**Solar walking robot kit**

**Who it is for**
- Children from 8 years, who build a small two-legged robot and learn how sunlight becomes walking. Parents and schools want a toy that never needs batteries.
- We plan 100,000 kits a year. We make the pieces on our own lines with our own tooling, and buy in standard items only.

**What it must do**
- Run on sunlight alone, rated 2 V and 0.08 W in full sun.
- Walk at 15 mm/s or more on a smooth, level table in full sun, without a hand to steady it.
- Let the child aim the panel at least 30 degrees forward and back from its middle setting. It must keep that setting while the robot walks.
- Survive being held still in full sun at 35 °C.
- Show its drive at work: the moving parts stay in view.

**Size and mass**
- At most 70 mm wide, 90 mm long and 95 mm high, standing with feet together and the panel in its middle setting, wires included.
- At most 40 g.

**Building it**
- Bare hands and one small cross-head screwdriver; no glue or soldering by the child.
- No push by the child above 40 N. It must come apart again for other models.

**What it must fit**
- Our accessories plug in with pairs of 3 mm pegs, 26.4 mm apart. They go on the front, rear and underside of the drive, and on both ends of the panel's mount.
- The wheels of our toy vehicle are driven through a stud that needs a 3.2 mm hexagonal hole, 4 mm from the output axis.

**Standards**
- EN 71-1, toy safety.

**Design reasoning**

**What the sun gives and a step takes**

At the limit of 40 g the robot weighs 0.39 N. If a crank of 5 mm throw lifts all of it, the axle needs 0.39 × 5 = 2.0 mN m, before friction in the linkage.

The panel gives 40 mA at 2 V. A small iron-cored motor usually wants more than that to start, so I choose a coreless one, 6 mm by 12 mm. I take it at 9,000 rpm and 0.04 mN m, and 0.06 mN m stalled; both need measuring on samples.

With a reduction of 163 to 1 and an assumed efficiency of 65 %, the axle gets 0.04 × 163 × 0.65 = 4.2 mN m at 55 rpm, about twice the need. Without one of the 31:8 stages the ratio is 42 and the torque 1.1 mN m, which is too little. A worm would save wheels, but at some 30 % efficiency the same ratio gives 2.0 mN m and no margin.

**Standing on one foot**

To shift the body's weight from side to side as well, one motor would need more linkage, so each foot must carry the robot alone. Each leg stands 18 mm from the middle. A foot that ended at the middle would put the weight on its tipping line. I therefore make each foot a U, 60 mm long, whose toes reach 28 mm inward and so pass the middle by 10 mm.

Both feet now share the same ground. The crank pins are opposed, so one foot is about 10 mm higher as they pass. A toe with its rib is 4 mm thick, which leaves about 6 mm for a drooping foot. A bevel under each toe's outer edge helps one toe ride over the other.

**Lost motion in the link**

Each leg is a bent lever. Its knee turns on the crank pin, and its upper end hangs on a link from a fixed pin 16 mm above the axle. With a plain pivot on that pin, the two legs stand about 35 degrees apart when the cranks lie level, and a foot lands on its edge. A slot with 5 mm of slide brings this down to about 17 degrees. The price is a loose lifted foot, which hangs by its own weight.

**Four stages on two shafts**

Four shafts in a row would take 3 × 9.95 + 16.6 = 46 mm. I stack the stages on two axes 9.95 mm apart, which take 27 mm.

The motor's 8-tooth pinion drives a 30-tooth crown wheel on a steel pin of 1.5 × 18 mm. The crown's own pinion drives a second wheel that runs loose on the output axle. This drives a third wheel back on the steel pin, and that one drives the output wheel. The crown lets the motor lie across the shafts, inside side walls of 34 by 37 mm.

A bracket on two posts carries the far ends of both shafts, so the train stays together before the cover goes on. Walls on two sides only leave the gears in view.

**Axle and bearings**

The output wheel and its axle are one acetal moulding, in plain bearings in frame and bracket. Stalled, the axle gives 6.4 mN m, or 1.3 N at the crank pin. If a toe's tip is caught, 30 mm ahead of the leg and 28 mm inside it, the link adds 1.3 × 30 / 16 = 2.4 N across that. At the start of the axle's hexagon the toe's 1.3 N bends over 19 mm and the link's 2.4 N over 10 mm, at right angles: 35 N mm / 1.29 mm³ = 27 MPa, against acetal's strength of about 60 MPa. The notch at that step isn't in the sum; its peak has to be worked out, or the step rounded. The crank hubs run clear of the walls, which only catch them in a knock.

The knee has 0.1 mm of play at each face. Over a face of 6.4 mm that lets the leg lean 1.8 degrees, which the toes' 10 mm of overlap has to cover.

**A head that stays aimed**

The panel slides into a tray under four lips and is latched by a tongue. The tray's stand turns on two stub pins held between the walls. Friction alone would creep loose in the sun, so a leaf on the frame drops its ridge into one of five notches, 20 degrees apart. The leaf is bent only while the head is turned. The head, some 9 g at 15 mm, pulls with 1.3 mN m; I estimate that the detent holds 11 mN m or more.

**Getting current across the tilt**

Two leads leave the motor's rear and loop up behind the gearbox. They are 60 mm long, and full forward tilt should take about 47 mm. Each ends in a phosphor bronze hairpin that slides into a groove under the panel and presses on its pad. A screw's point stands in the contact's hole and takes any pull. There is no switch: shade stops the robot.

**Moulds without slides**

A kit holds 24 mouldings of 16 designs, and 100,000 kits a year pay for steel moulds. Shells and limbs are ABS; gears are acetal, for its low friction.

Every moulding is shaped to draw in one direction. Walls, posts and bearings lie along the axle. Steel reaches through windows in the tray to form the lips and stub pins, and comes from above and below to form the peg holes. The spur wheels are fed in dimples on their backs, the output wheel on the end of its axle, and the crown wheel on its rim, so no gate stands on a running face. The contact is stamped and folded from strip. We buy the motor, panel, steel pin, screws, sleeves and wire. Suppliers must still confirm that this motor and panel are standard items.

**Push fits for a thumb**

A plain press fit varies too much with the moulding. Caps, cranks and feet therefore slip in their sockets and are 0.1 mm tight on three short ribs that give way. I estimate 25 to 30 N, on and off.

**Order of building**

We press the steel pin into the frame and the pinion on the motor, and solder and sleeve the contacts.

The child drops in the wheels, pushes on the bracket, and adds the motor and the panel's stand. The cover follows, with four screws. Then come the panel, the contacts and two more screws, and after them cranks, links, legs with feet, six caps and the face. Removing four screws and the outer pieces opens the gearbox.

**Verdict on the brief**

- **Power, 2 V and 0.08 W:** met by the panel's rating.
- **Speed, 15 mm/s:** to be tested. An estimated 20 to 32 mm a turn at 55 rpm gives 18 to 29 mm/s, depending on the floor. Balance without a hand isn't shown yet: where the weight lies within the toes' 10 mm needs working out.
- **Aiming, 30 degrees each way:** met, with 40. The foremost setting lies less than 2 degrees short of the chin meeting the gearbox. Holding while it walks is to be tested.
- **Held still at 35 °C:** to be tested. At most 0.08 W on 280 mm² of can, at 10 W/m²K, warms it by 29 K, to 64 °C. ABS softens from about 80 °C, but the sun's direct heat has yet to be added to the sum.
- **Drive in view:** met, through the 21 mm gap between the walls.
- **Size:** met. It is 61 mm wide (limit 70), about 85 mm high (95), and about 70 mm long, or 78 with the loop of the leads (90).
- **Mass, 40 g:** met on the estimate of 30 g.
- **Tools:** met, with one screwdriver for six screws.
- **Pushes up to 40 N, and coming apart again:** to be tested, above all on the bracket and the face, for which I have no estimate.
- **Accessories and wheels:** met in size and position, with five pairs of holes for 3 mm pegs, 26.4 mm apart, and a 3.2 mm hexagon 4 mm off the axis; their grip is to be tested.
- **EN 71-1:** to be tested.

Three weak spots stay open. A lifted heel may brush the floor; its drop must be calculated and the link's slot shortened to suit, as far as the angle between the legs allows. If the robot runs nearly upside down in the hand, the toes can catch and stall it until it is turned back; the links need a stop against that. The face's brow stands 5 mm above the panel, so sun from the front, 30 degrees above the panel, shades its first 7 mm or so; the brow must come down.

design.py (build123d, millimetres) builds the pieces and their assembly, and ends with product, the parts list, where each made piece names the folder of its shop programs. Its other words: bodies: what moves as one, the first standing still; joins: how the copies of a body hold; joints: a tree, each at 0 in the pose drawn; flexible: thin and springy; stops: copies that meet at the end of a range; loops: pins that close a linkage; couples: gears, screws, belts and cables; followers: pushed along until they touch; cables: drawn only; order: each copy with the way it comes from, and how far; show: about six seconds of the product at work; limbs: a latch, tab or flap that bends as part of its piece; yearly: how many are made in a year; spec: the ratings, loads, sizes and flows of such a product; drives: what moves each axis; balances: it walks, flies, swims or balances. Part 1 of 2:

FILE: design.py
"""Solar walking robot: one panel, one motor, four gear stages and two cranks that swing a pair of U-shaped feet."""
import math

from build123d import *


# Gearbox pieces share one set of axes: origin on the axle, x to the rear, y up, z to the robot's left.
DRAFT, RIB_DRAFT, SHUT_OFF = 1, 0.5, 3
WALL = 1.2
EDGE = 0.4  # radius on edges that a child handles
ROOT = 0.3  # radius where rims and bosses meet a plate
LEAD_IN = 0.3
PRESS, SLIP, CRUSH_D, CRUSH_RIBS = 0.1, 0.06, 0.3, 3  # push fits slip in their sockets and are tight on short ribs, so that a thumb seats them
STEEL_PRESS = 0.015  # all that plain bores bear on steel pins; their cores are fitted by trial shots
PLAY = 0.2  # of moulded pivots, on the diameter
END_PLAY, KNEE_PLAY = 0.15, 0.1  # on each side; the knee's faces keep the leg from leaning

# Side walls: frame and cover
FRONT, REAR, BOTTOM, TOP, CORNER = -14, 20, -11, 26, 2
HALF_WIDTH, RIM, PLATE = 14, 3.5, 1.4
INSIDE, RIM_EDGE = HALF_WIDTH - PLATE, HALF_WIDTH - RIM
RIVET_D, RIVET_HIGH, RIVET_INSET, RIVETS_A_ROW = 1.4, 0.55, 1.6, 6
PEG_D, PEG_X = 3, 13.2  # accessory pegs, and half their spacing
SLOT_LENGTH, SLOT_WALL, SLOT_HEIGHT, KEEL_SLOT = 5.5, 1, 10, 9.8
RECESS_D, RECESS_DEEP, RECESS_LOBE_D = 15.2, 1, 8.6
HUB_PLAY, HUB_BORE_END = 0.3, 9  # the cranks' hubs run clear of the walls, which only catch them in a knock
BODY_PIN = (0, 16)
BOSS_D, BOSS_END = 8.6, 16.2
SCREWS = [(x, y) for x in (-9.5, 15) for y in (-7.2, 22)]
POST_D, POST_END, POST_RIB = 4.2, 1.5, 0.9
SLEEVE_D, COUNTERBORE_D, SCREW_SEAT = 6.8, 4.8, 2.5
TILT_AT, TUBE_D = (3, 23), 5.6
PAWL_W, PAWL_T, PAWL_END, PAWL_LEAD = 3.6, 1.1, 1.6, 0.9  # the spring leaf of the tilt's detent
NOSE_R, NOSE_HIGH, NOSE_LAND = 3.8, 0.7, 0.2  # the ridge along that leaf; its radius is from the tilt axis
WEB_THICK = 0.9
MARK_AT, MARK_R, MARK_HIGH = (0, 9.8), 1.3, 0.2

# Tapping screws for plastics, 2 x 6 with a cross recess
SCREW_D, SCREW_L, HEAD_D, HEAD_HIGH, SCREW_POINT = 2, 6, 3.8, 1.66, 1.6
PILOT_D, PILOT_DEEP, CLEARANCE_D = 1.6, 6, 2.3

# Gear train
MODULE, PRESSURE_ANGLE = 0.5, 20
SHIFT, BACKLASH = 0.4, 0.12  # the pinions' profile shift, and what is taken off the wheels' teeth
PINION_ADDENDUM, WHEEL_ADDENDUM, DEDENDUM = 0.9, 1.15, 1.5  # in modules: deep teeth stay in mesh, and off the roots, through the bearings' play
PINION_TEETH, CROWN_TEETH, WHEEL_TEETH = 8, 30, 31
IDLER_PINION_TEETH, THIRD_TEETH = 10, 29
CENTRES = MODULE * ((PINION_TEETH + WHEEL_TEETH) / 2 + SHIFT)
RATIO = CROWN_TEETH / PINION_TEETH * (WHEEL_TEETH / PINION_TEETH) ** 2 * THIRD_TEETH / IDLER_PINION_TEETH  # 163 to 1
MOTOR_SLOPE = 15
LAY_ANGLE = MOTOR_SLOPE + 90
LAY = (CENTRES * math.cos(math.radians(LAY_ANGLE)), CENTRES * math.sin(math.radians(LAY_ANGLE)))
LAY_D, LAY_L, LAY_FROM, LAY_HUB_D, LAY_HUB_END = 1.5, 18, -11.3, 4.4, -7.3  # an ISO 2338 pin
AXLE_AF, AXLE_L, AXLE_ROUND_END = 2.3, 26, 9.1  # the output wheel's axle: round in the middle, a hexagon at each end
FRAME_JOURNAL_D, AXLE_D, AXLE_CORNERS_D = 3, 2.9, 2.6  # in the frame; at the root of its long end, which tapers as the bores on it do; over the hexagons
GEAR_PLAY, THRUST = 0.1, 0.1  # bore play, and end play to each neighbour
COLLAR_HIGH, COLLAR_WIDE = 0.2, 0.8  # the collars that rub on the neighbours
OUTPUT_WHEEL = (-6.7, -4.9)
FRAME_BEARING_END = OUTPUT_WHEEL[0] - COLLAR_HIGH - THRUST
THIRD_PINION, THIRD_WHEEL = -7.2, (-4.4, -2.9)
SECOND_PINION, SECOND_WHEEL = -4.6, (-1.9, -0.3)
CROWN_PINION, CROWN_TIPS, CROWN_DISC = -2.6, 1.85, (3.1, 4.1)
CROWN_D, CROWN_INNER_D = 15.8, 13.8
CROWN_INNER_TOOTH, CROWN_OUTER_TOOTH = (0.2, 0.85), (0.2, 1.5)  # widths at tip and root: a face gear's flanks lean more toward its rim
GATE_R, GATE_DIMPLE_D, GATE_DIMPLE_DEEP = 5, 2, 0.5  # the spur wheels' gates break off below their faces

# Gear bracket
BRACKET_POSTS = [(-10.9, 0), (12.3, 0)]
SPIGOT_D, SPIGOT_END = 3.5, 5
BRACKET_SEAT, BRACKET_BACK, BRACKET_FACE = 2.3, 4.5, 7.4
BRACKET_SLEEVE_D, APEX_D, APEX_END = 5.6, 4.4, 8
BRACKET_HUB_D, BRACKET_HUB_END, BRACKET_BEARING_END, SHOE_BORE = 6.6, HUB_BORE_END - END_PLAY, 7, 3.3

# Coreless motor 6 x 12 and its seat; places run along the motor's axis from the lay shaft
MOTOR_D, MOTOR_L, MOTOR_SHAFT_D, MOTOR_SHAFT_OUT, MOTOR_NOSE_D = 6, 12, 0.8, 4.5, 2.2
MOTOR_RPM, MOTOR_RUNNING, MOTOR_STALLED, EFFICIENCY = 9000, 0.04e-3, 0.06e-3, 0.65  # N m; stalled, it takes all of the panel's 40 mA
MOTOR_Z, MOTOR_FRONT = 0.3, 9.6
MOTOR_NOSE_L, MOTOR_PINION_L, MOTOR_PINION_D, MOTOR_PINION_ROOT_D, MOTOR_BACKLASH = 0.5, 3.1, 5.2, 2.6, 0.08
MOTOR_PINION_GAP = MOTOR_SHAFT_OUT - MOTOR_PINION_L  # pressed flush with the shaft's end, the pinion runs wholly in front of the seat
SEAT_PLAY, SEAT_HALF, SEAT_TOP, SEAT_GRIP, SEAT_WALL = 0.1, 4.3, 2.2, 0.09, 0.9
REAR_SADDLE, COVER_SADDLE = 16.4, 13.3

# Linkage; heights run outward from the middle of the robot
PIN_D, PIN_BORE_DEEP, STEM_D, STEM_L = 4, 5, 1.9, 3
CAP_GRIP, CRANK_GRIP, FOOT_GRIP = 1.4, 2.2, 0.8  # lengths over which the ribs of each push fit bear: 25 to 30 N on and off
BAR_WIDE, BAR_THICK, EYE_D = 8, 2, 6.4
THROW, CRANK_D, CRANK_LOBE_D, CRANK_THICK = 5, 14, 7.4, 2.1
CRANK_HUB_D, CRANK_HUB_L = 4.4, 4
WHEEL_HOLE_AF, WHEEL_HOLE_AT = 3.2, 4  # takes the wheel of the kit's vehicle
CRANK_X = HALF_WIDTH - RECESS_DEEP + 2 * END_PLAY
LOBE_UNDER = RECESS_DEEP + PLAY  # the crank's lobe passes over the edge of the recess
LINK_X, LEG_X, CAP_X = BOSS_END + END_PLAY, 17, 21.6
LINK_HIGH, KNEE_HIGH, HIP_HIGH = CAP_X - END_PLAY - LINK_X, CAP_X - KNEE_PLAY - LEG_X, 6.6
LINK_SHORT, LINK_LONG = 22, 27  # from the link's pin to the centres of its slot
THIGH, THIGH_ANGLE, SHIN = 28, 40, 28.5
JOGGLE, JOGGLE_FROM, JOGGLE_RUN = 1.9, 5, 1.2
HIP_CAP_X = LEG_X + HIP_HIGH + END_PLAY
RIB_WIDE, RIB_HIGH = 1.2, 1.2
FLANGE_LONG, FLANGE_THICK, FLANGE_IN, FLANGE_OUT, FLANGE_CORNER = 9.4, 2, 2.4, 3.6, 1
LEG_PEG_D, LEG_PEG_L, LEG_PEG_PITCH, LEG_MARK_AT = 3, 3, 6, 15
CAP_D, CAP_HIGH, CAP_ROOM_D, DOME_D, DOME_HIGH = 9, 4.6, 5.8, 6.6, 0.8
FLUTES, FLUTE_D, FLUTE_DEEP = 8, 2.6, 0.6
FIN_THICK, FIN_HIGH, FIN_R = 1.6, 2.2, 3.5

# Foot: origin on the sole between the leg's pegs, x outward
FOOT_L, FOOT_THICK, FOOT_OUT, FOOT_IN, FOOT_CORNER, FOOT_EDGE = 60, 3.2, 4, 3, 2.7, 0.7
TOE_REACH, TOE_TIP, TOE_ROOT = 28, 3.7, 6.2
TAB_WIDE, TAB_REACH, TOE_RIB_HIGH, TOE_RIB_END, TOE_RIB_FADE = 8, 12, 0.8, 25.5, 12
TOE_BEVEL = 1.5  # under the outer edge of each toe, deepest at its tip: a drooping toe rides over the other foot's
CORING_REACH, CORING_TIP = 19, 1.4

# Panel support: origin on the tilt axis, x to the left, y to the rear, z up
TRAY_L, TRAY_W, TRAY_UNDER, TRAY_HIGH = 51.6, 23.2, 13, 5.2
TRAY_FLOOR, TRAY_TOP = TRAY_UNDER + WALL, TRAY_UNDER + TRAY_HIGH
LUG_L, LUG_WINDOW, LUG_Z = 9, 3.6, TRAY_UNDER + TRAY_HIGH / 2
LIPS, LIP_L, LIP_X, LIP_WINDOW_L, LIP_WINDOW_X, LIP_CORNER = (-10.2, 11.8), 7, 7.6, 8.8, 6.8, 0.9
TONGUE_W, TONGUE_L, SLIT, BARB = 10.4, 9.6, 1.4, 0.7  # the panel's latch
STAND_W, STAND_T, STUB_D, STUB_L = 7.8, 5.4, 3.2, 3.2
DETENT_STEP, DETENT_TEETH, DETENT_ROOT_R, DETENT_TIP_R, DETENT_LAND, DETENT_W = 20, 4, 3.7, 4.4, 3, 2  # step and land in degrees
STUB_WINDOW_X, STUB_WINDOW_L = 8, 4.9
PANEL_L, PANEL_W, PANEL_T, PANEL_EDGE, PANEL_BEVEL = 48.4, 20.2, 2.7, 1, 2
PANEL_SLOT = PANEL_T + PLAY  # the contacts' springs lift the panel against the lips
PANEL_Z = TRAY_FLOOR + PLAY
PANEL_Y = TRAY_L / 2 - WALL - END_PLAY - PANEL_L / 2
CONTACT_X, CONTACT_Y, CONTACT_BOSS_D = 7, 21.3, 7
GROOVE_W, GROOVE_FRONT, GROOVE_FLOOR, GROOVE_WALL = 3.6, 17, 12.6, 0.8  # each contact slides into a groove from the rear
CONTACT_SEAT = GROOVE_FLOOR + 1.1 - SCREW_L  # driven home, a screw's point stands in the contact's hole and stays clear of its leaf

# Wire contact, a hairpin spring: origin under its hole, y to the rear. Free, its fold is more open by FOLD_FREE, so that its crest presses on the panel's pad with 1.4 N
CONTACT_T, CONTACT_W, CONTACT_HOLE_D, CONTACT_R = 0.25, GROOVE_W - PLAY, 1.7, 0.5
FOLD_ANGLE, FOLD_FREE, LEAF_L, CREST_ANGLE, LEAF_TIP_L = 176, 5, 5.4, 40, 0.6
FOLD_Y = GROOVE_FRONT + THRUST + CONTACT_T + CONTACT_R - CONTACT_Y
TAIL_W, TAIL_FROM, TAIL_END = 1.5, 4.8, 7.2  # the tail is short, so that a knock bends the sleeve and the lead instead
SHRINK_D, SHRINK_L, SHRINK_FROM, WIRE_D, LEAD_LOOP = 2, 9, TAIL_FROM + CONTACT_T, 0.7, 11

# Faceplate: origin on its back face between the pegs, y up, z forward
FACE_W, FACE_H, FACE_DEEP, FACE_CORNER, BROW = 33, 26.4, 3, 1.8, 6.9
EYE_X, RING_D, RING_WIDE, RING_DEEP = 8.8, 11.6, 0.7, 0.3
EYEBALL_D, EYEBALL_HIGH, PUPIL_D, PUPIL_RIM = 8.4, 1.7, 3.5, 1.25
GRIN_TOP, GRIN_BOTTOM, GRIN_TOP_W, GRIN_BOTTOM_W = -8.5, -17, 31.6, 21
GRIN_RIB, GRIN_HIGH, GRIN_EDGE, GRIN_BARS, GRIN_PITCH = 1, 1, 0.3, 6, 3.3
STUD_D, STUD_HIGH, STUD_INSET, FACE_PEG_L = 1.6, 0.7, 1.7, LUG_L - 0.5

CRANK_ANGLE, TILT = 256, -1
LEFT, RIGHT = 1, -1
TILT_BACK, TILT_FORWARD = -44, 40  # the tray meets the walls' rear corners, the chin the gearbox's front


def polar(radius, angle, centre=(0, 0)):
    return (centre[0] + radius * math.cos(math.radians(angle)), centre[1] + radius * math.sin(math.radians(angle)))


def heading(start, end):
    return math.degrees(math.atan2(end[1] - start[1], end[0] - start[0]))


def narrowed(d, length, draft):
    return d - 2 * abs(length) * math.tan(math.radians(draft))


def rise(sketch, z0, z1, draft=0, mode=Mode.ADD):
    """Extrudes a sketch from height z0 to z1; it narrows toward z1 by the draft."""
    faces = [Pos(0, 0, z0) * face for face in sketch.faces()]
    faces = [face if face.normal_at().Z * (z1 - z0) > 0 else -face for face in faces]
    return extrude(faces, amount=abs(z1 - z0), taper=draft, mode=mode)


def turned(places, profile, mode=Mode.ADD):
    """Revolves a profile of (diameter, z) about an upright axis at each place."""
    outline = [(0, profile[0][1]), *[(d / 2, z) for d, z in profile], (0, profile[-1][1])]
    section = Face(Wire.make_polygon([(r, 0, z) for r, z in outline]))
    with Locations(*places):
        add(Solid.revolve(section, 360, Axis.Z), mode=mode)


def post(places, d, z0, z1, draft=RIB_DRAFT, mode=Mode.ADD):
    """A round post, or a cored hole, of diameter d at z0 that narrows toward z1."""
    turned(places, [(d, z0), (narrowed(d, z1 - z0, draft), z1)], mode)


def pin(places, d, z0, z1, draft=0, lead=LEAD_IN):
    """A pin with a lead-in at its end z1; one that grips has no draft."""
    tip = narrowed(d, z1 - z0, draft)
    turned(places, [(d, z0), (tip, z1 - math.copysign(lead, z1 - z0)), (tip - 2 * lead, z1)])


def socket(places, d, mouth, floor, lead=LEAD_IN, draft=0):
    """A hole with a lead-in at its mouth."""
    turned(places, [(d + 2 * lead, mouth), (d, mouth + math.copysign(lead, floor - mouth)), (narrowed(d, floor - mouth, draft), floor)], Mode.SUBTRACT)


def domes(places, d, high, z, mode=Mode.ADD):
    """Spherical caps of diameter d that stand on height z; a negative height hangs below it."""
    radius = (d * d / 4 + high * high) / (2 * abs(high))
    half = math.asin(d / 2 / radius) / 2
    middle = (radius * math.sin(half), 0, z + high - math.copysign(radius * (1 - math.cos(half)), high))
    arc = Edge.make_three_point_arc((d / 2, 0, z), middle, (0, 0, z + high))
    section = Face(Wire([Edge.make_line((0, 0, z), (d / 2, 0, z)), arc, Edge.make_line((0, 0, z + high), (0, 0, z))]))
    with Locations(*places):
        add(Solid.revolve(section, 360, Axis.Z), mode=mode)


def patch(x0, x1, y0, y1, radius=0):
    """A rectangle between four edges."""
    with BuildSketch(mode=Mode.PRIVATE) as shape:
        with Locations(((x0 + x1) / 2, (y0 + y1) / 2)):
            Rectangle(abs(x1 - x0), abs(y1 - y0))
        if radius:
            fillet(shape.vertices(), radius)
    return shape.sketch


def rounded_polygon(corners):
    """An outline through corners (x, y, radius)."""
    with BuildSketch(mode=Mode.PRIVATE) as shape:
        Polygon(*[corner[:2] for corner in corners], align=None)
        for x, y, radius in corners:
            fillet(shape.vertices().sort_by_distance((x, y))[0], radius)
    return shape.sketch


def hexagon(across_flats, at=(0, 0), rotation=0):
    with BuildSketch(mode=Mode.PRIVATE) as shape:
        with Locations(at):
            RegularPolygon(across_flats / 2, 6, major_radius=False, rotation=rotation)
    return shape.sketch


def level(part, z):
    """The edges that lie flat at height z."""
    return [e for e in part.edges() if abs(e.bounding_box().min.Z - z) < 1e-4 and abs(e.bounding_box().max.Z - z) < 1e-4]


def push_socket(at, size, mouth, floor, ribs_end, lead=LEAD_IN):
    """A hexagon socket that slips over a shaft of that size. Fine ribs on alternate flats run from its floor to ribs_end; they grip the shaft and give way to it."""
    rise(hexagon(size + SLIP, at), mouth, floor, mode=Mode.SUBTRACT)
    turned([at], [(size + 2 * lead, mouth), (size, mouth + math.copysign(lead, floor - mouth))], Mode.SUBTRACT)
    ribs = [polar((size - PRESS + CRUSH_D) / 2, 30 + 360 * k / CRUSH_RIBS, at) for k in range(CRUSH_RIBS)]
    pin(ribs, CRUSH_D, floor, ribs_end, lead=CRUSH_D / 3)


def hollow_pin(at, z0, z1):
    """A linkage pin, whose socket takes the round stem of a cap."""
    way = math.copysign(1, z1 - z0)
    pin([at], PIN_D, z0, z1, RIB_DRAFT, LEAD_IN / 2)
    push_socket(at, STEM_D, z1, z1 - way * (STEM_L + PLAY), z1 - way * (STEM_L - LEAD_IN - CAP_GRIP - CRUSH_D / 3), LEAD_IN / 2)
    post([at], STEM_D - PLAY, z1, z1 - way * PIN_BORE_DEEP, DRAFT, Mode.SUBTRACT)


# ---------------------------------------------------------------- gearbox walls
SLOTS = [((FRONT, SLOT_HEIGHT), (1, 0), SLOT_LENGTH), ((REAR, SLOT_HEIGHT), (-1, 0), SLOT_LENGTH), ((KEEL_SLOT, BOTTOM), (0, 1), SLOT_LENGTH - SLOT_WALL)]
MOTOR_AXES = Pos(*LAY) * Rot(0, 0, MOTOR_SLOPE)
PAWL_AXES = Pos(*TILT_AT) * Rot(0, 0, TILT)


def wall_outline(inset=0):
    return patch(FRONT + inset, REAR - inset, BOTTOM + inset, TOP - inset, CORNER - inset)


def slot_body(side, mouth, inward, length, width, end_draft=0):
    """A U-section along a peg slot: round on the outside of the wall, and running in to the rim's edge."""
    plane = Plane((*mouth, side * PEG_X), x_dir=(0, 0, side), z_dir=(*inward, 0))
    depth = PEG_X - RIM_EDGE
    flare = narrowed(width, depth, -DRAFT) / 2
    with BuildPart(mode=Mode.PRIVATE) as body:
        with BuildSketch(plane):
            Circle(width / 2)
            Polygon((0, -width / 2), (0, width / 2), (-depth, flare), (-depth, -flare), align=None)
        extrude(amount=length + EDGE)
        split(bisect_by=Plane(plane.location * Pos(0, 0, length) * Rot(0, end_draft, 0)), keep=Keep.BOTTOM)
    return body.part


def rivet_places(side):
    """Imitation rivets round the wall's edge, but for those at a slot or in the way of the crank."""
    steps = range(RIVETS_A_ROW)
    xs = [FRONT + RIVET_INSET + k * (REAR - FRONT - 2 * RIVET_INSET) / steps[-1] for k in steps]
    ys = [BOTTOM + RIVET_INSET + k * (TOP - BOTTOM - 2 * RIVET_INSET) / steps[-1] for k in steps]
    ring = [(x, y) for i, x in enumerate(xs) for k, y in enumerate(ys) if {i, k} & {0, steps[-1]}]
    return [p for p in ring if math.hypot(*p) > THROW + CRANK_LOBE_D / 2 + RIVET_D and all(math.dist(p, mouth) > PEG_D + RIVET_D for mouth, _, _ in SLOTS[:2])]


def side_wall(side, boss_end):
    """What frame (side -1) and cover (side 1) share: plate, rim, rivets, peg slots, crank recess, body pin and tilt tube."""
    outside, inside, rim = side * HALF_WIDTH, side * INSIDE, side * RIM_EDGE
    floor = side * (HALF_WIDTH - RECESS_DEEP)
    with BuildPart(mode=Mode.PRIVATE) as wall:
        rise(wall_outline(), rim, outside, RIB_DRAFT)
        fillet(level(wall, outside), EDGE)
        rise(wall_outline(WALL), rim, inside, DRAFT, Mode.SUBTRACT)
        for mouth, inward, length in SLOTS:
            add(slot_body(side, mouth, inward, length, PEG_D + 2 * SLOT_WALL))
            add(slot_body(side, mouth, inward, length - SLOT_WALL, PEG_D, DRAFT), mode=Mode.SUBTRACT)
        # the recess's lobe shows where the crank's pin starts: to the rear on the left, to the front on the right
        for grow, z0, z1, mode in ((WALL, inside, floor - side * WALL, Mode.ADD), (0, outside, floor, Mode.SUBTRACT)):
            with BuildSketch(mode=Mode.PRIVATE) as recess:
                Circle(RECESS_D / 2 + grow)
                with Locations((side * THROW, 0)):
                    Circle(RECESS_LOBE_D / 2 + grow)
            rise(recess.sketch, z0, z1, mode=mode)
        post([(0, 0)], CRANK_HUB_D + HUB_PLAY + 2 * WALL, inside, boss_end)
        socket([(0, 0)], CRANK_HUB_D + HUB_PLAY, floor, side * HUB_BORE_END, draft=RIB_DRAFT)  # it narrows inward, as the crank's hub does
        turned([BODY_PIN], [(BOSS_D, outside), (BOSS_D - PLAY / 2, side * (BOSS_END - LEAD_IN)), (BOSS_D - 2 * LEAD_IN, side * BOSS_END)])
        post([BODY_PIN], BOSS_D - 2 * PLATE, inside, side * (BOSS_END - WALL), DRAFT, Mode.SUBTRACT)
        hollow_pin(BODY_PIN, side * BOSS_END, side * CAP_X)
        tube_end = side * (STAND_W / 2 + THRUST)
        post([TILT_AT], TUBE_D, inside, tube_end)
        fillet(level(wall, inside), ROOT)
        tube_floor = side * (STAND_W / 2 + STUB_L + LEAD_IN)
        socket([TILT_AT], STUB_D + PLAY, tube_end, tube_floor, draft=RIB_DRAFT)
        post([TILT_AT], STUB_D - PLAY, tube_floor, inside, mode=Mode.SUBTRACT)
        domes(rivet_places(side), RIVET_D, side * RIVET_HIGH, outside)
    return wall.part


def motor_room(start, end, d):
    """The room of the motor's can, or of its pinion, between two places on the motor's axis."""
    return MOTOR_AXES * Solid.make_cylinder(d / 2, end - start, Plane((start, 0, MOTOR_Z), z_dir=(1, 0, 0)))


def post_rib(at, angle, z1):
    """A stiffening rib along a post of the frame."""
    rib = Pos(*at) * Rot(0, 0, angle) * patch(0, POST_D / 2 + POST_RIB, -WALL / 2, WALL / 2, EDGE)
    rise(rib, -INSIDE, z1, RIB_DRAFT)


def tilt_pawl():
    """A leaf that stands on the frame under the tilt axis. Its ridge lies in a notch of the panel support's stand, so it is only bent while the head is turned."""
    land, foot, face = NOSE_LAND / 2, NOSE_LAND / 2 + NOSE_HIGH, -NOSE_R - NOSE_HIGH
    half = [(PAWL_W / 2, face - PAWL_T), (PAWL_W / 2, face), (foot, face), (land, -NOSE_R)]
    with BuildPart(mode=Mode.PRIVATE) as pawl:
        with BuildSketch(mode=Mode.PRIVATE) as section:
            Polygon(*half, *[(-x, y) for x, y in half[::-1]], align=None)
        rise(section.sketch, 0, -INSIDE, -RIB_DRAFT)
        rise(section.sketch, 0, PAWL_END, RIB_DRAFT)
        with BuildSketch(Plane.YZ):
            Polygon((face, PAWL_END), (-NOSE_R, PAWL_END - PAWL_LEAD), (-NOSE_R, PAWL_END), align=None)
        extrude(amount=PAWL_W, both=True, mode=Mode.SUBTRACT)
        # its root fills a corner of the body pin's coring
        with BuildSketch(mode=Mode.PRIVATE) as corner:
            with Locations((BODY_PIN[0] - TILT_AT[0], BODY_PIN[1] - TILT_AT[1])):
                Circle(BOSS_D / 2 - EDGE)
            add(patch(-PAWL_W / 2 - 2 * ROOT, PAWL_W / 2, face - PAWL_T - 2 * ROOT, 0), mode=Mode.INTERSECT)
        rise(corner.sketch, -INSIDE, WALL - BOSS_END, -DRAFT)
    return pawl.part


def make_gearbox_frame():
    with BuildPart() as frame:
        add(side_wall(-1, FRAME_BEARING_END))
        socket([(0, 0)], FRAME_JOURNAL_D + GEAR_PLAY, FRAME_BEARING_END, -HUB_BORE_END)
        add(PAWL_AXES * tilt_pawl())
        plate = frame.faces().filter_by(Plane.XY).filter_by_position(Axis.Z, -INSIDE - THRUST, THRUST - INSIDE).sort_by(SortBy.AREA)[-1]
        fillet(plate.inner_wires().sort_by_distance((PAWL_AXES * Pos(0, -NOSE_R, -INSIDE)).position)[0].edges(), ROOT)  # the leaf's root
        # screw posts; the cover's sleeves slip over their ends
        post(SCREWS, POST_D, -INSIDE, POST_END)
        for at, angles in zip(SCREWS, ((150, 270), (90, 200), (-45, 180), (45, 170))):
            for angle in angles:
                post_rib(at, angle, -SEAT_PLAY)
        socket(SCREWS, PILOT_D, POST_END, POST_END - PILOT_DEEP, draft=RIB_DRAFT)
        # bracket posts, shouldered for the bracket
        post(BRACKET_POSTS, POST_D + PLAY, -INSIDE, BRACKET_SEAT)
        for at, angle in zip(BRACKET_POSTS, (235, -30)):
            post_rib(at, angle, BRACKET_SEAT)
        pin(BRACKET_POSTS, SPIGOT_D, BRACKET_SEAT, SPIGOT_END)
        post(BRACKET_POSTS, PILOT_D, SPIGOT_END, SPIGOT_END - PILOT_DEEP, mode=Mode.SUBTRACT)
        post([LAY], LAY_HUB_D, -INSIDE, LAY_HUB_END)
        for at in BRACKET_POSTS:  # a low web ties each to the lay shaft's hub
            web = Pos(*at) * Rot(0, 0, heading(at, LAY)) * patch(0, math.dist(at, LAY), -WEB_THICK / 2, WEB_THICK / 2)
            rise(web, -INSIDE, -RIM_EDGE + THRUST, RIB_DRAFT)
        # the press only sets the lay shaft upright: the bracket's blind seat shuts it in
        turned([LAY], [(LAY_D + LEAD_IN, LAY_HUB_END), (LAY_D - STEEL_PRESS, LAY_FROM + 2 * LAY_D - LEAD_IN), (LAY_D - STEEL_PRESS, LAY_FROM)], Mode.SUBTRACT)
        # motor seat: a front wall that stops the can, two saddles and four cheeks
        front = MOTOR_FRONT - SEAT_PLAY / 2
        cheek = MOTOR_D / 2
        rise(MOTOR_AXES * patch(front - SEAT_WALL, front + WALL, -SEAT_HALF, SEAT_HALF), -INSIDE, MOTOR_Z, RIB_DRAFT)
        rise(MOTOR_AXES * patch(REAR_SADDLE - WALL / 2, REAR_SADDLE + WALL / 2, -cheek - EDGE, cheek + EDGE), -INSIDE, MOTOR_Z, RIB_DRAFT)
        for way in (-1, 1):
            rise(MOTOR_AXES * patch(front - SEAT_WALL, front + 2 * WALL, way * cheek, way * SEAT_HALF), -INSIDE, SEAT_TOP, RIB_DRAFT)
            rise(MOTOR_AXES * patch(REAR_SADDLE - WALL, REAR_SADDLE + WALL, way * cheek, way * SEAT_HALF), -INSIDE, SEAT_TOP, RIB_DRAFT)
        rise(MOTOR_AXES * patch(front, REAR_SADDLE, -WALL / 2, WALL / 2), -INSIDE, MOTOR_Z - cheek - EDGE, RIB_DRAFT)
        add(motor_room(front, front + MOTOR_L, MOTOR_D + SEAT_PLAY / 2), mode=Mode.SUBTRACT)
        add(motor_room(front - WALL, front, MOTOR_PINION_D + PLAY), mode=Mode.SUBTRACT)  # the pinion passes here on its way in
        # a rib on each cheek grips the can, so that the leads don't take its torque
        ribs = [(MOTOR_AXES * Pos(x, way * (MOTOR_D - SEAT_GRIP + CRUSH_D) / 2)).position for x in (front + WALL / 2, REAR_SADDLE) for way in (-1, 1)]
        pin([(at.X, at.Y) for at in ribs], CRUSH_D, MOTOR_Z - WALL, MOTOR_Z + WALL, lead=CRUSH_D / 3)
    return frame.part


def make_gearbox_cover():
    with BuildPart() as cover:
        add(side_wall(1, HUB_BORE_END))
        post(SCREWS, SLEEVE_D, INSIDE, 0)
        post(SCREWS, COUNTERBORE_D, HALF_WIDTH, SCREW_SEAT, mode=Mode.SUBTRACT)
        socket(SCREWS, narrowed(POST_D, INSIDE, RIB_DRAFT) + PLAY / 2, 0, POST_END)
        post(SCREWS, CLEARANCE_D, POST_END, SCREW_SEAT, 0, Mode.SUBTRACT)
        # a saddle holds the motor down and a rib stands behind it
        back = MOTOR_FRONT + MOTOR_L + SEAT_PLAY
        rise(MOTOR_AXES * patch(COVER_SADDLE - WALL / 2, COVER_SADDLE + WALL / 2, -MOTOR_D / 3, MOTOR_D / 3), INSIDE, MOTOR_Z + MOTOR_D / 4, RIB_DRAFT)
        rise(MOTOR_AXES * patch(COVER_SADDLE, back + WALL / 2, -WALL / 2, WALL / 2), INSIDE, MOTOR_Z + MOTOR_D / 2 + EDGE, RIB_DRAFT)
        add(motor_room(MOTOR_FRONT, back, MOTOR_D + SEAT_PLAY / 2), mode=Mode.SUBTRACT)
        rise(MOTOR_AXES * patch(back, back + WALL, -MOTOR_D / 4, MOTOR_D / 4), INSIDE, MOTOR_Z + MOTOR_D / 4, RIB_DRAFT)
        with BuildSketch(Plane.XY.offset(HALF_WIDTH)):
            with Locations(MARK_AT):
                RegularPolygon(MARK_R, 3, rotation=90)
        extrude(amount=MARK_HIGH)
    return cover.part


def bracket_outline(inset=0):
    """A triangle with round corners on the two posts and the lay shaft."""
    with BuildSketch(mode=Mode.PRIVATE) as outline:
        Polygon(*BRACKET_POSTS, LAY, align=None)
        offset(amount=APEX_D / 2 - inset)
    return outline.sketch


def make_gear_bracket():
    web = BRACKET_BACK + WALL
    with BuildPart() as bracket:
        rise(bracket_outline(), BRACKET_BACK, BRACKET_FACE)
        rise(bracket_outline(WALL), BRACKET_FACE, web, mode=Mode.SUBTRACT)
        post(BRACKET_POSTS, BRACKET_SLEEVE_D, BRACKET_BACK, BRACKET_SEAT)
        post(BRACKET_POSTS, BRACKET_SLEEVE_D, BRACKET_BACK, BRACKET_FACE)
        for at in BRACKET_POSTS:  # six flats grip each round spigot
            rise(hexagon(SPIGOT_D - PRESS, at), BRACKET_SEAT, SPIGOT_END, mode=Mode.SUBTRACT)
        post(BRACKET_POSTS, SPIGOT_D - 2 * PRESS, BRACKET_FACE, SPIGOT_END, mode=Mode.SUBTRACT)
        post([LAY], APEX_D - EDGE, web, APEX_END)
        socket([LAY], LAY_D + GEAR_PLAY / 2, BRACKET_BACK, LAY_FROM + LAY_L + END_PLAY)
        post([(0, 0)], BRACKET_HUB_D, BRACKET_BACK, BRACKET_HUB_END)
        fillet(level(bracket, web), ROOT)
        # a horseshoe under the crown wheel keeps the second wheel in its place
        with BuildSketch(mode=Mode.PRIVATE) as shoe:
            Circle(SHOE_BORE / 2 + WALL)
            add(Rot(0, 0, MOTOR_SLOPE) * patch(-CENTRES, CENTRES, 0, CENTRES), mode=Mode.SUBTRACT)
        shoe_end = SECOND_WHEEL[1] + COLLAR_HIGH + THRUST
        rise(shoe.sketch, BRACKET_BACK, shoe_end, RIB_DRAFT)
        post([(0, 0)], SHOE_BORE + THRUST, shoe_end, BRACKET_BACK, mode=Mode.SUBTRACT)
        socket([(0, 0)], axle_d(BRACKET_BACK) + GEAR_PLAY, BRACKET_BACK, BRACKET_BEARING_END, PLAY, RIB_DRAFT)
        post([(0, 0)], BRACKET_HUB_D - 2 * WALL, BRACKET_HUB_END, BRACKET_BEARING_END, mode=Mode.SUBTRACT)
    return bracket.part


# ---------------------------------------------------------------- gears and motor
def gear_outline(teeth, shift, thinning=0, tip=None, root=None):
    """Involute teeth, with one centred on +x."""
    alpha, pitch = math.radians(PRESSURE_ANGLE), MODULE * teeth / 2
    base, root = pitch * math.cos(alpha), root or pitch + MODULE * (shift - DEDENDUM)
    tip = tip or pitch + MODULE * (shift + (PINION_ADDENDUM if shift > 0 else WHEEL_ADDENDUM))
    thick = MODULE * (math.pi / 2 + 2 * shift * math.tan(alpha)) - thinning

    def half_angle(radius):
        roll = math.acos(min(base / radius, 1))
        return math.degrees(thick / (2 * pitch) + math.tan(alpha) - alpha - math.tan(roll) + roll)

    start = max(base, root)
    radii = [start, (start + tip) / 2, tip]
    edges = []
    for k in range(teeth):
        at, following = 360 * k / teeth, 360 * (k + 1) / teeth
        up, down = ([polar(r, at + way * half_angle(r)) for r in radii] for way in (-1, 1))
        edges += [Edge.make_three_point_arc(*up), Edge.make_three_point_arc(up[-1], polar(tip, at), down[-1]), Edge.make_three_point_arc(*down[::-1])]
        gap = [polar(root, at + half_angle(root)), polar(root, (at + following) / 2), polar(root, following - half_angle(root))]
        edges.append(Edge.make_three_point_arc(*gap))
        if root < base:
            edges += [Edge.make_line(down[0], gap[0]), Edge.make_line(gap[-1], polar(base, following - half_angle(base)))]
    return Face(Wire(edges))


def gate_dimple(at, d, face, way):
    """A hollow that runs that way from a face, and holds what is left of a gate."""
    turned([at], [(d, face), (d - GATE_DIMPLE_DEEP, face + way * GATE_DIMPLE_DEEP)], Mode.SUBTRACT)


def axle_d(z):
    """The diameter of the axle's long end at that place."""
    return narrowed(AXLE_D, z - OUTPUT_WHEEL[1], RIB_DRAFT)


def make_output_wheel():
    """The last wheel and the axle are one moulding: it runs in frame and bracket, carries the second wheel, and ends in a hexagon for each crank."""
    front, back = OUTPUT_WHEEL
    with BuildPart() as wheel:
        rise(hexagon(AXLE_AF), -AXLE_L / 2, AXLE_L / 2)
        tip = [(AXLE_CORNERS_D, AXLE_L / 2 - LEAD_IN), (AXLE_CORNERS_D - 2 * LEAD_IN, AXLE_L / 2)]
        turned([(0, 0)], [(d, -z) for d, z in tip[::-1]] + tip, Mode.INTERSECT)
        pin([(0, 0)], FRAME_JOURNAL_D, front, -AXLE_ROUND_END, lead=THRUST)
        post([(0, 0)], AXLE_D, back, AXLE_ROUND_END)
        rise(gear_outline(WHEEL_TEETH, 0, BACKLASH), front, back)
        post([(0, 0)], FRAME_JOURNAL_D + 2 * COLLAR_WIDE + 2 * LEAD_IN, front - COLLAR_HIGH, front, 0)
        post([(0, 0)], AXLE_D + 2 * COLLAR_WIDE, back, back + COLLAR_HIGH, 0)
    return wheel.part


def compound_gear(wheel_teeth, wheel, pinion_teeth, pinion_end, shaft_d, draft=0):
    """A wheel with its pinion, which runs loose on a shaft."""
    with BuildPart(mode=Mode.PRIVATE) as gear:
        rise(gear_outline(wheel_teeth, 0, BACKLASH), *wheel)
        rise(gear_outline(pinion_teeth, SHIFT), wheel[0], pinion_end)
        post([(0, 0)], shaft_d + 2 * COLLAR_WIDE, wheel[1], wheel[1] + COLLAR_HIGH, 0)
        socket([(0, 0)], shaft_d + GEAR_PLAY, pinion_end, wheel[1] + COLLAR_HIGH, THRUST, draft)
        gate_dimple((GATE_R, 0), GATE_DIMPLE_D, wheel[1], -1)
    return gear.part


def make_third_wheel():
    return compound_gear(THIRD_TEETH, THIRD_WHEEL, PINION_TEETH, THIRD_PINION, LAY_D)


def make_second_wheel():
    return compound_gear(WHEEL_TEETH, SECOND_WHEEL, IDLER_PINION_TEETH, SECOND_PINION, axle_d(SECOND_PINION), RIB_DRAFT)


def make_crown_wheel():
    collar_end = BRACKET_BACK - THRUST
    with BuildPart(mode=Mode.PRIVATE) as tooth:
        for radius, (land, root) in ((CROWN_INNER_D / 2, CROWN_INNER_TOOTH), (CROWN_D / 2, CROWN_OUTER_TOOTH)):
            with BuildSketch(Plane.YZ.offset(radius)):
                Polygon((-land / 2, CROWN_TIPS), (land / 2, CROWN_TIPS), (root / 2, CROWN_DISC[0]), (-root / 2, CROWN_DISC[0]), align=None)
        loft(ruled=True)
    with BuildPart() as crown:
        post([(0, 0)], CROWN_D + 4 * EDGE, *CROWN_DISC, 0)
        with PolarLocations(0, CROWN_TEETH):
            add(tooth.part)
        post([(0, 0)], CROWN_D - THRUST / 5, CROWN_TIPS, CROWN_DISC[1], 0, Mode.INTERSECT)
        rise(gear_outline(PINION_TEETH, SHIFT), CROWN_DISC[0], CROWN_PINION)
        post([(0, 0)], LAY_D + 2 * COLLAR_WIDE, CROWN_DISC[1], collar_end, 0)
        socket([(0, 0)], LAY_D + GEAR_PLAY, CROWN_PINION, collar_end, THRUST)
    return crown.part


def make_motor_pinion():
    with BuildPart() as pinion:
        rise(gear_outline(PINION_TEETH, SHIFT, MOTOR_BACKLASH, MOTOR_PINION_D / 2, MOTOR_PINION_ROOT_D / 2), 0, MOTOR_PINION_L)
        rise(hexagon(MOTOR_SHAFT_D - 2 * STEEL_PRESS), 0, MOTOR_PINION_L, mode=Mode.SUBTRACT)  # six flats grip the round shaft
        turned([(0, 0)], [(MOTOR_SHAFT_D + LEAD_IN, 0), (MOTOR_SHAFT_D - LEAD_IN, LEAD_IN)], Mode.SUBTRACT)
    return pinion.part


def make_lay_shaft():
    with BuildPart() as shaft:
        Cylinder(LAY_D / 2, LAY_L, align=(Align.CENTER, Align.CENTER, Align.MIN))
        chamfer(shaft.edges().filter_by(GeomType.CIRCLE), LAY_D / 10)
    return shaft.part


def make_motor_can():
    with BuildPart() as can:
        post([(0, 0)], MOTOR_D, 0, -MOTOR_L, 0)
        fillet(level(can, 0), EDGE / 2)
        post([(0, 0)], MOTOR_NOSE_D, 0, MOTOR_NOSE_L, 0)
        post([(0, 0)], MOTOR_D - 1, -MOTOR_L, EDGE - MOTOR_L, 0, Mode.SUBTRACT)  # the brush cap lies inside the rim
        post([(0, 0)], MOTOR_SHAFT_D + 0.06, MOTOR_NOSE_L, 2 - MOTOR_L, 0, Mode.SUBTRACT)
    return can.part


def make_motor_shaft():
    with BuildPart() as shaft:
        post([(0, 0)], MOTOR_SHAFT_D, 2.1 - MOTOR_L, MOTOR_SHAFT_OUT, 0)
        chamfer(level(shaft, MOTOR_SHAFT_OUT), 0.1)
    return shaft.part


def make_screw():
    with BuildPart() as screw:
        turned([(0, 0)], [(SCREW_D / 5, -SCREW_L), (SCREW_D, SCREW_POINT - SCREW_L), (SCREW_D, 0), (HEAD_D, 0), (HEAD_D, HEAD_HIGH)])
        fillet(level(screw, HEAD_HIGH), HEAD_HIGH / 2)
        for angle in (0, 90):
            rise(Rot(0, 0, angle) * patch(-1.1, 1.1, -0.3, 0.3), HEAD_HIGH, HEAD_HIGH / 3, 8, Mode.SUBTRACT)
    return screw.part


# ---------------------------------------------------------------- linkage
def make_crank():
    """Origin on the back of the disc; the pin lies toward +x."""
    collar, axle_end = LEG_X - KNEE_PLAY - CRANK_X, AXLE_L / 2 - CRANK_X
    with BuildPart() as crank:
        post([(0, 0)], CRANK_D, 0, CRANK_THICK, DRAFT)
        fillet(level(crank, CRANK_THICK), EDGE)
        post([(THROW, 0)], CRANK_LOBE_D, LOBE_UNDER, CRANK_THICK, DRAFT)
        post([(THROW, 0)], EYE_D, CRANK_THICK, collar, DRAFT)
        with BuildSketch(mode=Mode.PRIVATE) as coring:
            Circle(CRANK_D / 2 - WALL)
            Circle(EYE_D / 2 + EDGE, mode=Mode.SUBTRACT)
            with Locations((-WHEEL_HOLE_AT, 0)):
                Circle(WHEEL_HOLE_AF / 2 + WALL, mode=Mode.SUBTRACT)
            fillet(coring.vertices(), EDGE)
        rise(coring.sketch, 0, CRANK_THICK - WALL, mode=Mode.SUBTRACT)
        rise(hexagon(WHEEL_HOLE_AF, (-WHEEL_HOLE_AT, 0)), 0, CRANK_THICK, mode=Mode.SUBTRACT)
        pin([(0, 0)], CRANK_HUB_D, 0, -CRANK_HUB_L, RIB_DRAFT)
        push_socket((0, 0), AXLE_AF, -CRANK_HUB_L, axle_end, axle_end - CRANK_GRIP - LEAD_IN)
        gate_dimple((0, 0), AXLE_AF - GATE_DIMPLE_DEEP - LEAD_IN, axle_end, 1)  # the axle is gated on its end
        hollow_pin((THROW, 0), collar, CAP_X - CRANK_X)
    return crank.part


def make_link():
    """Origin under its own pin; the slot for the body pin lies toward +x."""
    with BuildPart() as link:
        with BuildSketch():
            SlotCenterPoint((LINK_LONG / 2, 0), (0, 0), BAR_WIDE)
        extrude(amount=BAR_THICK)
        fillet(level(link, 0) + level(link, BAR_THICK), EDGE)
        middle = ((LINK_SHORT + LINK_LONG) / 2, 0)
        with BuildSketch(Plane.XY.offset(BAR_THICK)):
            SlotCenterPoint(middle, (LINK_LONG, 0), EYE_D + PLAY)
        extrude(amount=LINK_HIGH - BAR_THICK, taper=DRAFT)
        with BuildSketch():
            SlotCenterPoint(middle, (LINK_LONG, 0), PIN_D + PLAY)
        extrude(amount=LINK_HIGH, taper=-RIB_DRAFT, mode=Mode.SUBTRACT)
        post([(0, 0)], EYE_D, BAR_THICK, LEG_X + JOGGLE - END_PLAY - LINK_X, 0)
        hollow_pin((0, 0), BAR_THICK, HIP_CAP_X - LINK_X)
    return link.part


HIP = polar(THIGH, THIGH_ANGLE)  # the leg's upper eye, from the eye at its knee


def joggle_line(z):
    """A face of the leg seen edgewise, along the thigh: it steps outward to pass the link."""
    start = JOGGLE_FROM - z * JOGGLE_RUN / JOGGLE
    return [(-2 * SHIN, z), (start, z), (start + JOGGLE_RUN, z + JOGGLE), (2 * THIGH, z + JOGGLE)]


def along_thigh(outline):
    """A slab of that outline, which runs square across the thigh."""
    plane = Plane((0, 0, 0), x_dir=(*polar(1, THIGH_ANGLE), 0), z_dir=(*polar(1, THIGH_ANGLE - 90), 0))
    with BuildPart(mode=Mode.PRIVATE) as slab:
        with BuildSketch(plane):
            Polygon(*outline, align=None)
        extrude(amount=2 * SHIN, both=True)
    return slab.part


def leg_body(mark_corners):
    """The left leg: origin on its inner face at the knee. A triangle or a circle tells left from right."""
    middle = BAR_THICK / 2
    with BuildPart(mode=Mode.PRIVATE) as leg:
        with BuildSketch():
            SlotCenterPoint((HIP[0] / 2, HIP[1] / 2), HIP, BAR_WIDE)
            Rectangle(BAR_WIDE, SHIN - FLANGE_THICK / 2, align=(Align.CENTER, Align.MAX))
        extrude(amount=JOGGLE + BAR_THICK)
        add(along_thigh(joggle_line(0) + joggle_line(BAR_THICK)[::-1]), mode=Mode.INTERSECT)
        fillet([e for e in leg.edges() if rounded_leg_edge(e)], EDGE)
        for at, angle, start, end, z in (((0, 0), -90, 0, SHIN - FLANGE_THICK / 2, BAR_THICK), ((0, 0), THIGH_ANGLE, JOGGLE_FROM, THIGH, JOGGLE + BAR_THICK)):
            with BuildSketch(Plane((*polar(start, angle, at), z), x_dir=(0, 0, 1), z_dir=(*polar(1, angle), 0))):
                SlotOverall(2 * RIB_HIGH, RIB_WIDE)
            extrude(amount=end - start)
        with BuildSketch(Plane.XY.offset(BAR_THICK)):
            with Locations((0, -LEG_MARK_AT)):
                RegularPolygon(MARK_R + EDGE, mark_corners, rotation=90) if mark_corners else Circle(MARK_R)
        extrude(amount=RIB_HIGH + MARK_HIGH)
        for at, z, top in (((0, 0), 0, KNEE_HIGH), (HIP, JOGGLE, HIP_HIGH)):
            post([at], EYE_D, z + BAR_THICK, top, DRAFT)
            socket([at], PIN_D + PLAY, z, top, draft=RIB_DRAFT)
        with BuildPart() as flange:
            with BuildSketch(Plane.XZ.offset(SHIN)):
                add(patch(-FLANGE_LONG / 2, FLANGE_LONG / 2, middle - FLANGE_IN, middle + FLANGE_OUT, FLANGE_CORNER))
            extrude(amount=-FLANGE_THICK)
            fillet(flange.edges().group_by(Axis.Y)[-1], FLANGE_CORNER / 2)
        with BuildSketch(Plane.XZ.offset(SHIN - FLANGE_THICK / 2)):
            with Locations((-LEG_PEG_PITCH / 2, middle), (LEG_PEG_PITCH / 2, middle)):
                Circle(LEG_PEG_D / 2)
        extrude(amount=LEG_PEG_L + FLANGE_THICK / 2)
        chamfer(leg.edges().group_by(Axis.Y)[0], LEAD_IN)
    return leg.part


def rounded_leg_edge(edge):
    """The long edges of the leg's bar: all that follow its outline, not those across it."""
    a, b = edge @ 0, edge @ 1
    across = abs((b - a).dot(Vector(*polar(1, THIGH_ANGLE)))) < 1e-4 and edge.geom_type == GeomType.LINE
    return not across and max(a.Y, b.Y) > FLANGE_THICK - SHIN


def make_left_leg():
    return leg_body(3)


def make_right_leg():
    with BuildPart() as leg:
        add(leg_body(0))
        mirror(about=Plane.XY, mode=Mode.REPLACE)
    return leg.part


def toe_inner(x):
    """Where a rear toe's tapering inner edge lies."""
    return FOOT_L / 2 - TOE_TIP - (TOE_ROOT - TOE_TIP) * (x + TOE_REACH) / (TOE_REACH - FOOT_IN)


def foot_outline(inset=0, reach=TOE_REACH, tip=TOE_TIP):
    """A U with tapered toes, which end that wide at that reach, and a round tab on its outer side."""
    half, tab, middle = FOOT_L / 2 - inset, TAB_WIDE / 2 - inset, (FOOT_L / 2 + toe_inner(-reach)) / 2
    outer, inner = FOOT_OUT - inset, inset - FOOT_IN
    rear = [
        (TAB_REACH - inset, tab, tab - THRUST),
        (outer, tab, FOOT_CORNER / 2 + inset),
        (outer, half, FOOT_CORNER - inset),
        (-reach, middle + tip / 2, tip / 2 - THRUST),
        (-reach, middle - tip / 2, tip / 2 - THRUST),
        (inner, FOOT_L / 2 - TOE_ROOT + inset, FOOT_CORNER + inset),
    ]
    return rounded_polygon(rear + [(x, -y, radius) for x, y, radius in rear[::-1]])


def toe_bevel(way):
    """A wedge off the sole's outer edge along a toe, at 45 degrees; it runs out at the foot's corner."""
    with BuildPart(mode=Mode.PRIVATE) as wedge:
        for x, deep in ((-TOE_REACH, TOE_BEVEL), (FOOT_OUT - FOOT_CORNER - EDGE, 0)):
            corners = [(-deep - EDGE, -EDGE), (EDGE, -EDGE), (EDGE, deep + EDGE)]
            with BuildSketch(Plane.YZ.offset(x)):
                Polygon(*[(way * (FOOT_L / 2 + y), z) for y, z in corners], align=None)
        loft(ruled=True)
    return wedge.part

def make_foot():
    rib_start, rib_corner = FLANGE_LONG / 2 + END_PLAY, (FOOT_L - TOE_ROOT) / 2
    with BuildPart() as foot:
        for face in (0, FOOT_THICK):  # drafted both ways from the level at which the bevels end
            rise(foot_outline(), TOE_BEVEL, face, DRAFT)
        fillet(level(foot, FOOT_THICK), FOOT_EDGE)
        with BuildSketch(mode=Mode.PRIVATE) as coring:  # cored from the sole
            add(foot_outline(WALL, CORING_REACH, CORING_TIP))
            add(patch(-FOOT_IN, FOOT_OUT, -rib_start - WALL, rib_start + WALL), mode=Mode.SUBTRACT)
            add(patch(-FOOT_IN, TAB_WIDE / 2 + WALL, -rib_start, rib_start), mode=Mode.SUBTRACT)
        rise(coring.sketch, 0, FOOT_THICK - PLATE, mode=Mode.SUBTRACT)
        for way in (-1, 1):
            add(toe_rib(way, rib_start, rib_corner))
            add(toe_bevel(way), mode=Mode.SUBTRACT)
            push_socket((0, way * LEG_PEG_PITCH / 2), LEG_PEG_D, FOOT_THICK, 0, FOOT_THICK - LEG_PEG_L + LEAD_IN + FOOT_GRIP + CRUSH_D / 3)
    return foot.part


def toe_rib(way, start, corner):
    """The round-topped rib that runs from the leg to a toe, and fades out there."""
    end = (-TOE_RIB_END, way * (FOOT_L - TOE_TIP) / 2)
    with BuildPart(mode=Mode.PRIVATE) as rib:
        with BuildLine(Plane.XY.offset(FOOT_THICK)) as path:
            FilletPolyline((0, way * start), (0, way * corner), end, radius=FOOT_CORNER + EDGE)
        with BuildSketch(Plane.XZ.offset(-way * start)):
            with Locations((0, FOOT_THICK)):
                SlotOverall(2 * TOE_RIB_HIGH, RIB_WIDE, rotation=90)
        sweep(path=path.wire())
        with BuildSketch(Plane.XZ):
            with BuildLine():
                ramp = TangentArc((TOE_RIB_FADE - TOE_RIB_END, FOOT_THICK + TOE_RIB_HIGH + THRUST), (EDGE - TOE_RIB_END, FOOT_THICK - THRUST), tangent=(-1, 0))
                Polyline(ramp @ 1, (FOOT_OUT, FOOT_THICK - THRUST), (FOOT_OUT, (ramp @ 0).Y), ramp @ 0)
            make_face()
        extrude(amount=FOOT_L, both=True, mode=Mode.INTERSECT)
    return rib.part


def make_cap():
    """Origin on its rim; the stem points down, the fin runs along x."""
    with BuildPart() as cap:
        post([(0, 0)], CAP_D, 0, CAP_HIGH, DRAFT)
        fillet(level(cap, CAP_HIGH), 2 * EDGE)
        domes([(0, 0)], DOME_D, DOME_HIGH, CAP_HIGH)
        flutes = [polar((CAP_D + FLUTE_D) / 2 - FLUTE_DEEP, 360 * (k + 0.5) / FLUTES) for k in range(FLUTES)]
        post(flutes, FLUTE_D, 0, CAP_HIGH, -DRAFT, Mode.SUBTRACT)
        with BuildPart(mode=Mode.PRIVATE) as fin:
            with Locations((0, 0, CAP_HIGH + FIN_HIGH - FIN_R)):
                Cylinder(FIN_R, FIN_THICK, rotation=(90, 0, 0))
            fillet(fin.edges().filter_by(GeomType.CIRCLE), FIN_THICK / 2 - THRUST)
            split(bisect_by=Plane.XY.offset(CAP_HIGH - THRUST))
        add(fin.part)
        with BuildSketch(mode=Mode.PRIVATE) as pockets:  # the cross between them stops on the pin's end
            Circle(CAP_ROOM_D / 2)
            Circle(STEM_D / 2 + THRUST, mode=Mode.SUBTRACT)
            Rectangle(CAP_D, SLOT_WALL, mode=Mode.SUBTRACT)
            Rectangle(SLOT_WALL, CAP_D, mode=Mode.SUBTRACT)
        rise(pockets.sketch, 0, CAP_HIGH - WALL, RIB_DRAFT, Mode.SUBTRACT)
        pin([(0, 0)], STEM_D, 0, -STEM_L)
    return cap.part


# ---------------------------------------------------------------- head
LUGS = [(side, end) for side in (-1, 1) for end in (-1, 1)]
LUG_Y = (TRAY_L - LUG_L) / 2


def lug_channel(side, y, way, width, length):
    """A length of a lug's peg hole, open upward (way 1) or downward, so that the mould needs no slide. Its round end just clears the peg."""
    with BuildPart(mode=Mode.PRIVATE) as channel:
        with BuildSketch(Plane.XZ.offset(-y)):
            with Locations((side * PEG_X, LUG_Z - way * (PEG_D + SLIP - width) / 2)):
                Circle(width / 2)
                Rectangle(width, TRAY_HIGH / 2 + PRESS, align=(Align.CENTER, Align.MIN if way > 0 else Align.MAX))
            # the outer cheek ends in a land, not in a feather edge
            add(patch(side * PEG_X, side * (PEG_X + TRAY_HIGH / 2), LUG_Z + way * (PEG_D / 2 - THRUST), LUG_Z + way * TRAY_HIGH / 2))
        extrude(amount=LUG_L, both=True)
        add(lug_wedge(y, way, length), mode=Mode.INTERSECT)
    return channel.part


def lug_wedge(y, way, length):
    """The ends of a channel lean, as steel shuts on steel there: it is longer on its open side."""
    half = [(length / 2 + way * z * math.tan(math.radians(SHUT_OFF)), LUG_Z + z) for z in (-TRAY_HIGH, TRAY_HIGH)]
    with BuildPart(mode=Mode.PRIVATE) as wedge:
        with BuildSketch(Plane.YZ):
            Polygon(*[(y + along, z) for along, z in half], *[(y - along, z) for along, z in half[::-1]], align=None)
        extrude(amount=TRAY_W, both=True)
    return wedge.part


def lug_channels(side, end):
    """The downward channels at a lug's two ends, which guide the peg, then the upward one between them, which pinches it."""
    y = end * LUG_Y
    guides = lug_channel(side, y, -1, PEG_D + SLIP, LUG_L + PLAY) - lug_wedge(y, 1, LUG_WINDOW)
    return [*guides.solids(), lug_channel(side, y, 1, PEG_D - PRESS, LUG_WINDOW)]


def window(side, x0, x1, y, length, z0, z1):
    """Steel that passes through the tray's floor at z0 and ends at z1: it lies along a wall at x0, and leans in on its other sides, where it shuts on steel."""
    wall, lean = (abs(z1 - z0) * math.tan(math.radians(angle)) for angle in (RIB_DRAFT, SHUT_OFF))
    inward = math.copysign(1, x1 - x0)
    root = patch(side * x0, side * x1, y - length / 2, y + length / 2)
    tip = patch(side * (x0 + inward * wall), side * (x1 - inward * lean), y - length / 2 + lean, y + length / 2 - lean)
    return Solid.make_loft([(Pos(0, 0, z) * end).wire() for end, z in ((root, z0), (tip, z1))], ruled=True)


def lip_window(side, y):
    return window(side, TRAY_W / 2 - WALL + THRUST, LIP_WINDOW_X, y, LIP_WINDOW_L, TRAY_UNDER, TRAY_FLOOR + PANEL_SLOT)


def stub_window(side):
    return window(side, STAND_W / 2 - THRUST, STUB_WINDOW_X, 0, STUB_WINDOW_L, TRAY_FLOOR, 0)


def groove_outline(side):
    return patch(side * CONTACT_X - GROOVE_W / 2, side * CONTACT_X + GROOVE_W / 2, GROOVE_FRONT, TRAY_L)


def detent_outline():
    """Teeth round the lower end of the stand; the middle notch points down."""
    corners = []
    for k in range(DETENT_TEETH + 1):
        notch = DETENT_STEP * (k - DETENT_TEETH / 2) - 90
        corners.append(polar(DETENT_ROOT_R, notch))
        corners += [polar(DETENT_TIP_R, notch + (DETENT_STEP + way * DETENT_LAND) / 2) for way in (-1, 1) if k < DETENT_TEETH]
    return [*corners, (STAND_T / 2 - THRUST, 0), (THRUST - STAND_T / 2, 0)]


def make_panel_support():
    half_l, half_w = TRAY_L / 2, TRAY_W / 2
    lip_under = TRAY_FLOOR + PANEL_SLOT
    with BuildPart() as tray:
        rise(patch(-half_w, half_w, -half_l, half_l), TRAY_UNDER, TRAY_TOP, RIB_DRAFT)
        rise(patch(WALL - half_w, half_w - WALL, -TRAY_L, half_l - WALL), TRAY_TOP, TRAY_FLOOR, RIB_DRAFT, Mode.SUBTRACT)
        # four lugs that take the pegs of the faceplate or of a second support
        for side, end in LUGS:
            with BuildSketch(Plane.XZ.offset(-end * LUG_Y)):
                with Locations((side * PEG_X, LUG_Z)):
                    Circle(TRAY_HIGH / 2)
                add(patch(side * (half_w - WALL / 2), side * PEG_X, TRAY_UNDER, TRAY_TOP))
                add(patch(-half_w + WALL / 2, half_w - WALL / 2, 0, 2 * TRAY_TOP), mode=Mode.SUBTRACT)
            extrude(amount=LUG_L / 2, both=True)
            add(lug_channels(side, end), mode=Mode.SUBTRACT)
        # four lips over windows hold the panel down
        for side in (-1, 1):
            for y in LIPS:
                add(lip_window(side, y), mode=Mode.SUBTRACT)
                with BuildPart() as lip:
                    with BuildSketch(Plane.XY.offset(lip_under)) as plan:
                        add(patch(side * LIP_X, side * (half_w - WALL / 2), y - LIP_L / 2, y + LIP_L / 2))
                        fillet(plan.vertices().group_by(Axis.X)[0 if side > 0 else -1], LIP_CORNER)
                    extrude(amount=TRAY_TOP - lip_under)
                    fillet([e for e in level(lip, TRAY_TOP) if abs(e.center().X) < half_w - WALL], EDGE)
        # a springy tongue latches the panel's front edge
        for side in (-1, 1):
            rise(patch(side * TONGUE_W / 2, side * (TONGUE_W / 2 + SLIT), -TRAY_L, TONGUE_L - half_l, SLIT / 2 - THRUST), TRAY_UNDER, TRAY_FLOOR, mode=Mode.SUBTRACT)
        catch = PANEL_Y - PANEL_L / 2 - END_PLAY
        with BuildSketch(Plane.YZ):
            Polygon((THRUST - half_l, TRAY_FLOOR), (catch, TRAY_FLOOR), (catch, TRAY_FLOOR + BARB), (catch - EDGE, TRAY_FLOOR + BARB), align=None)
        extrude(amount=TONGUE_W / 2, both=True)
        # a groove and a screw boss for each contact
        bosses = [(side * CONTACT_X, CONTACT_Y) for side in (-1, 1)]
        post(bosses, CONTACT_BOSS_D, TRAY_UNDER, CONTACT_SEAT, DRAFT)
        for side in (-1, 1):
            bed = patch(side * (CONTACT_X - GROOVE_W / 2 - GROOVE_WALL), side * (CONTACT_X + GROOVE_W / 2 + GROOVE_WALL), GROOVE_FRONT - GROOVE_WALL + THRUST, half_l)
            rise(bed, TRAY_UNDER, GROOVE_FLOOR - GROOVE_WALL, DRAFT)
            rise(groove_outline(side), GROOVE_FLOOR, TRAY_TOP, -DRAFT, Mode.SUBTRACT)
        socket(bosses, PILOT_D, CONTACT_SEAT, GROOVE_FLOOR, draft=RIB_DRAFT)
        # the stand, cored from above, with a stub pin on each side
        rise(patch(-STAND_W / 2 - THRUST, STAND_W / 2 + THRUST, -STAND_T / 2 - THRUST, STAND_T / 2 + THRUST), TRAY_UNDER, 0, RIB_DRAFT)
        with BuildSketch(Plane.YZ):
            Circle(STAND_T / 2 - THRUST / 2)
        extrude(amount=STAND_W / 2 - THRUST / 2, both=True)
        with BuildSketch(Plane.YZ):  # the frame's pawl holds the head in any of five settings
            Polygon(*detent_outline(), align=None)
        extrude(amount=DETENT_W / 2, both=True)
        rise(patch(WALL - STAND_W / 2, STAND_W / 2 - WALL, WALL - STAND_T / 2, STAND_T / 2 - WALL, EDGE), TRAY_FLOOR, -WALL, RIB_DRAFT, Mode.SUBTRACT)
        for side in (-1, 1):
            add(stub_window(side), mode=Mode.SUBTRACT)
            with BuildPart() as stub:
                with BuildSketch(Plane.YZ.offset(side * (STAND_W / 2 - WALL / 2))):
                    Circle(STUB_D / 2)
                extrude(amount=side * (STUB_L + WALL / 2))
                chamfer(stub.edges().filter_by(GeomType.CIRCLE).sort_by(Axis.X)[-1 if side > 0 else 0], LEAD_IN)
    return tray.part


def make_solar_panel():
    with BuildPart() as panel:
        rise(patch(-PANEL_W / 2, PANEL_W / 2, -PANEL_L / 2, PANEL_L / 2, PANEL_BEVEL + EDGE), 0, PANEL_T)
        chamfer(level(panel, PANEL_T), PANEL_T - PANEL_EDGE)
    return panel.part
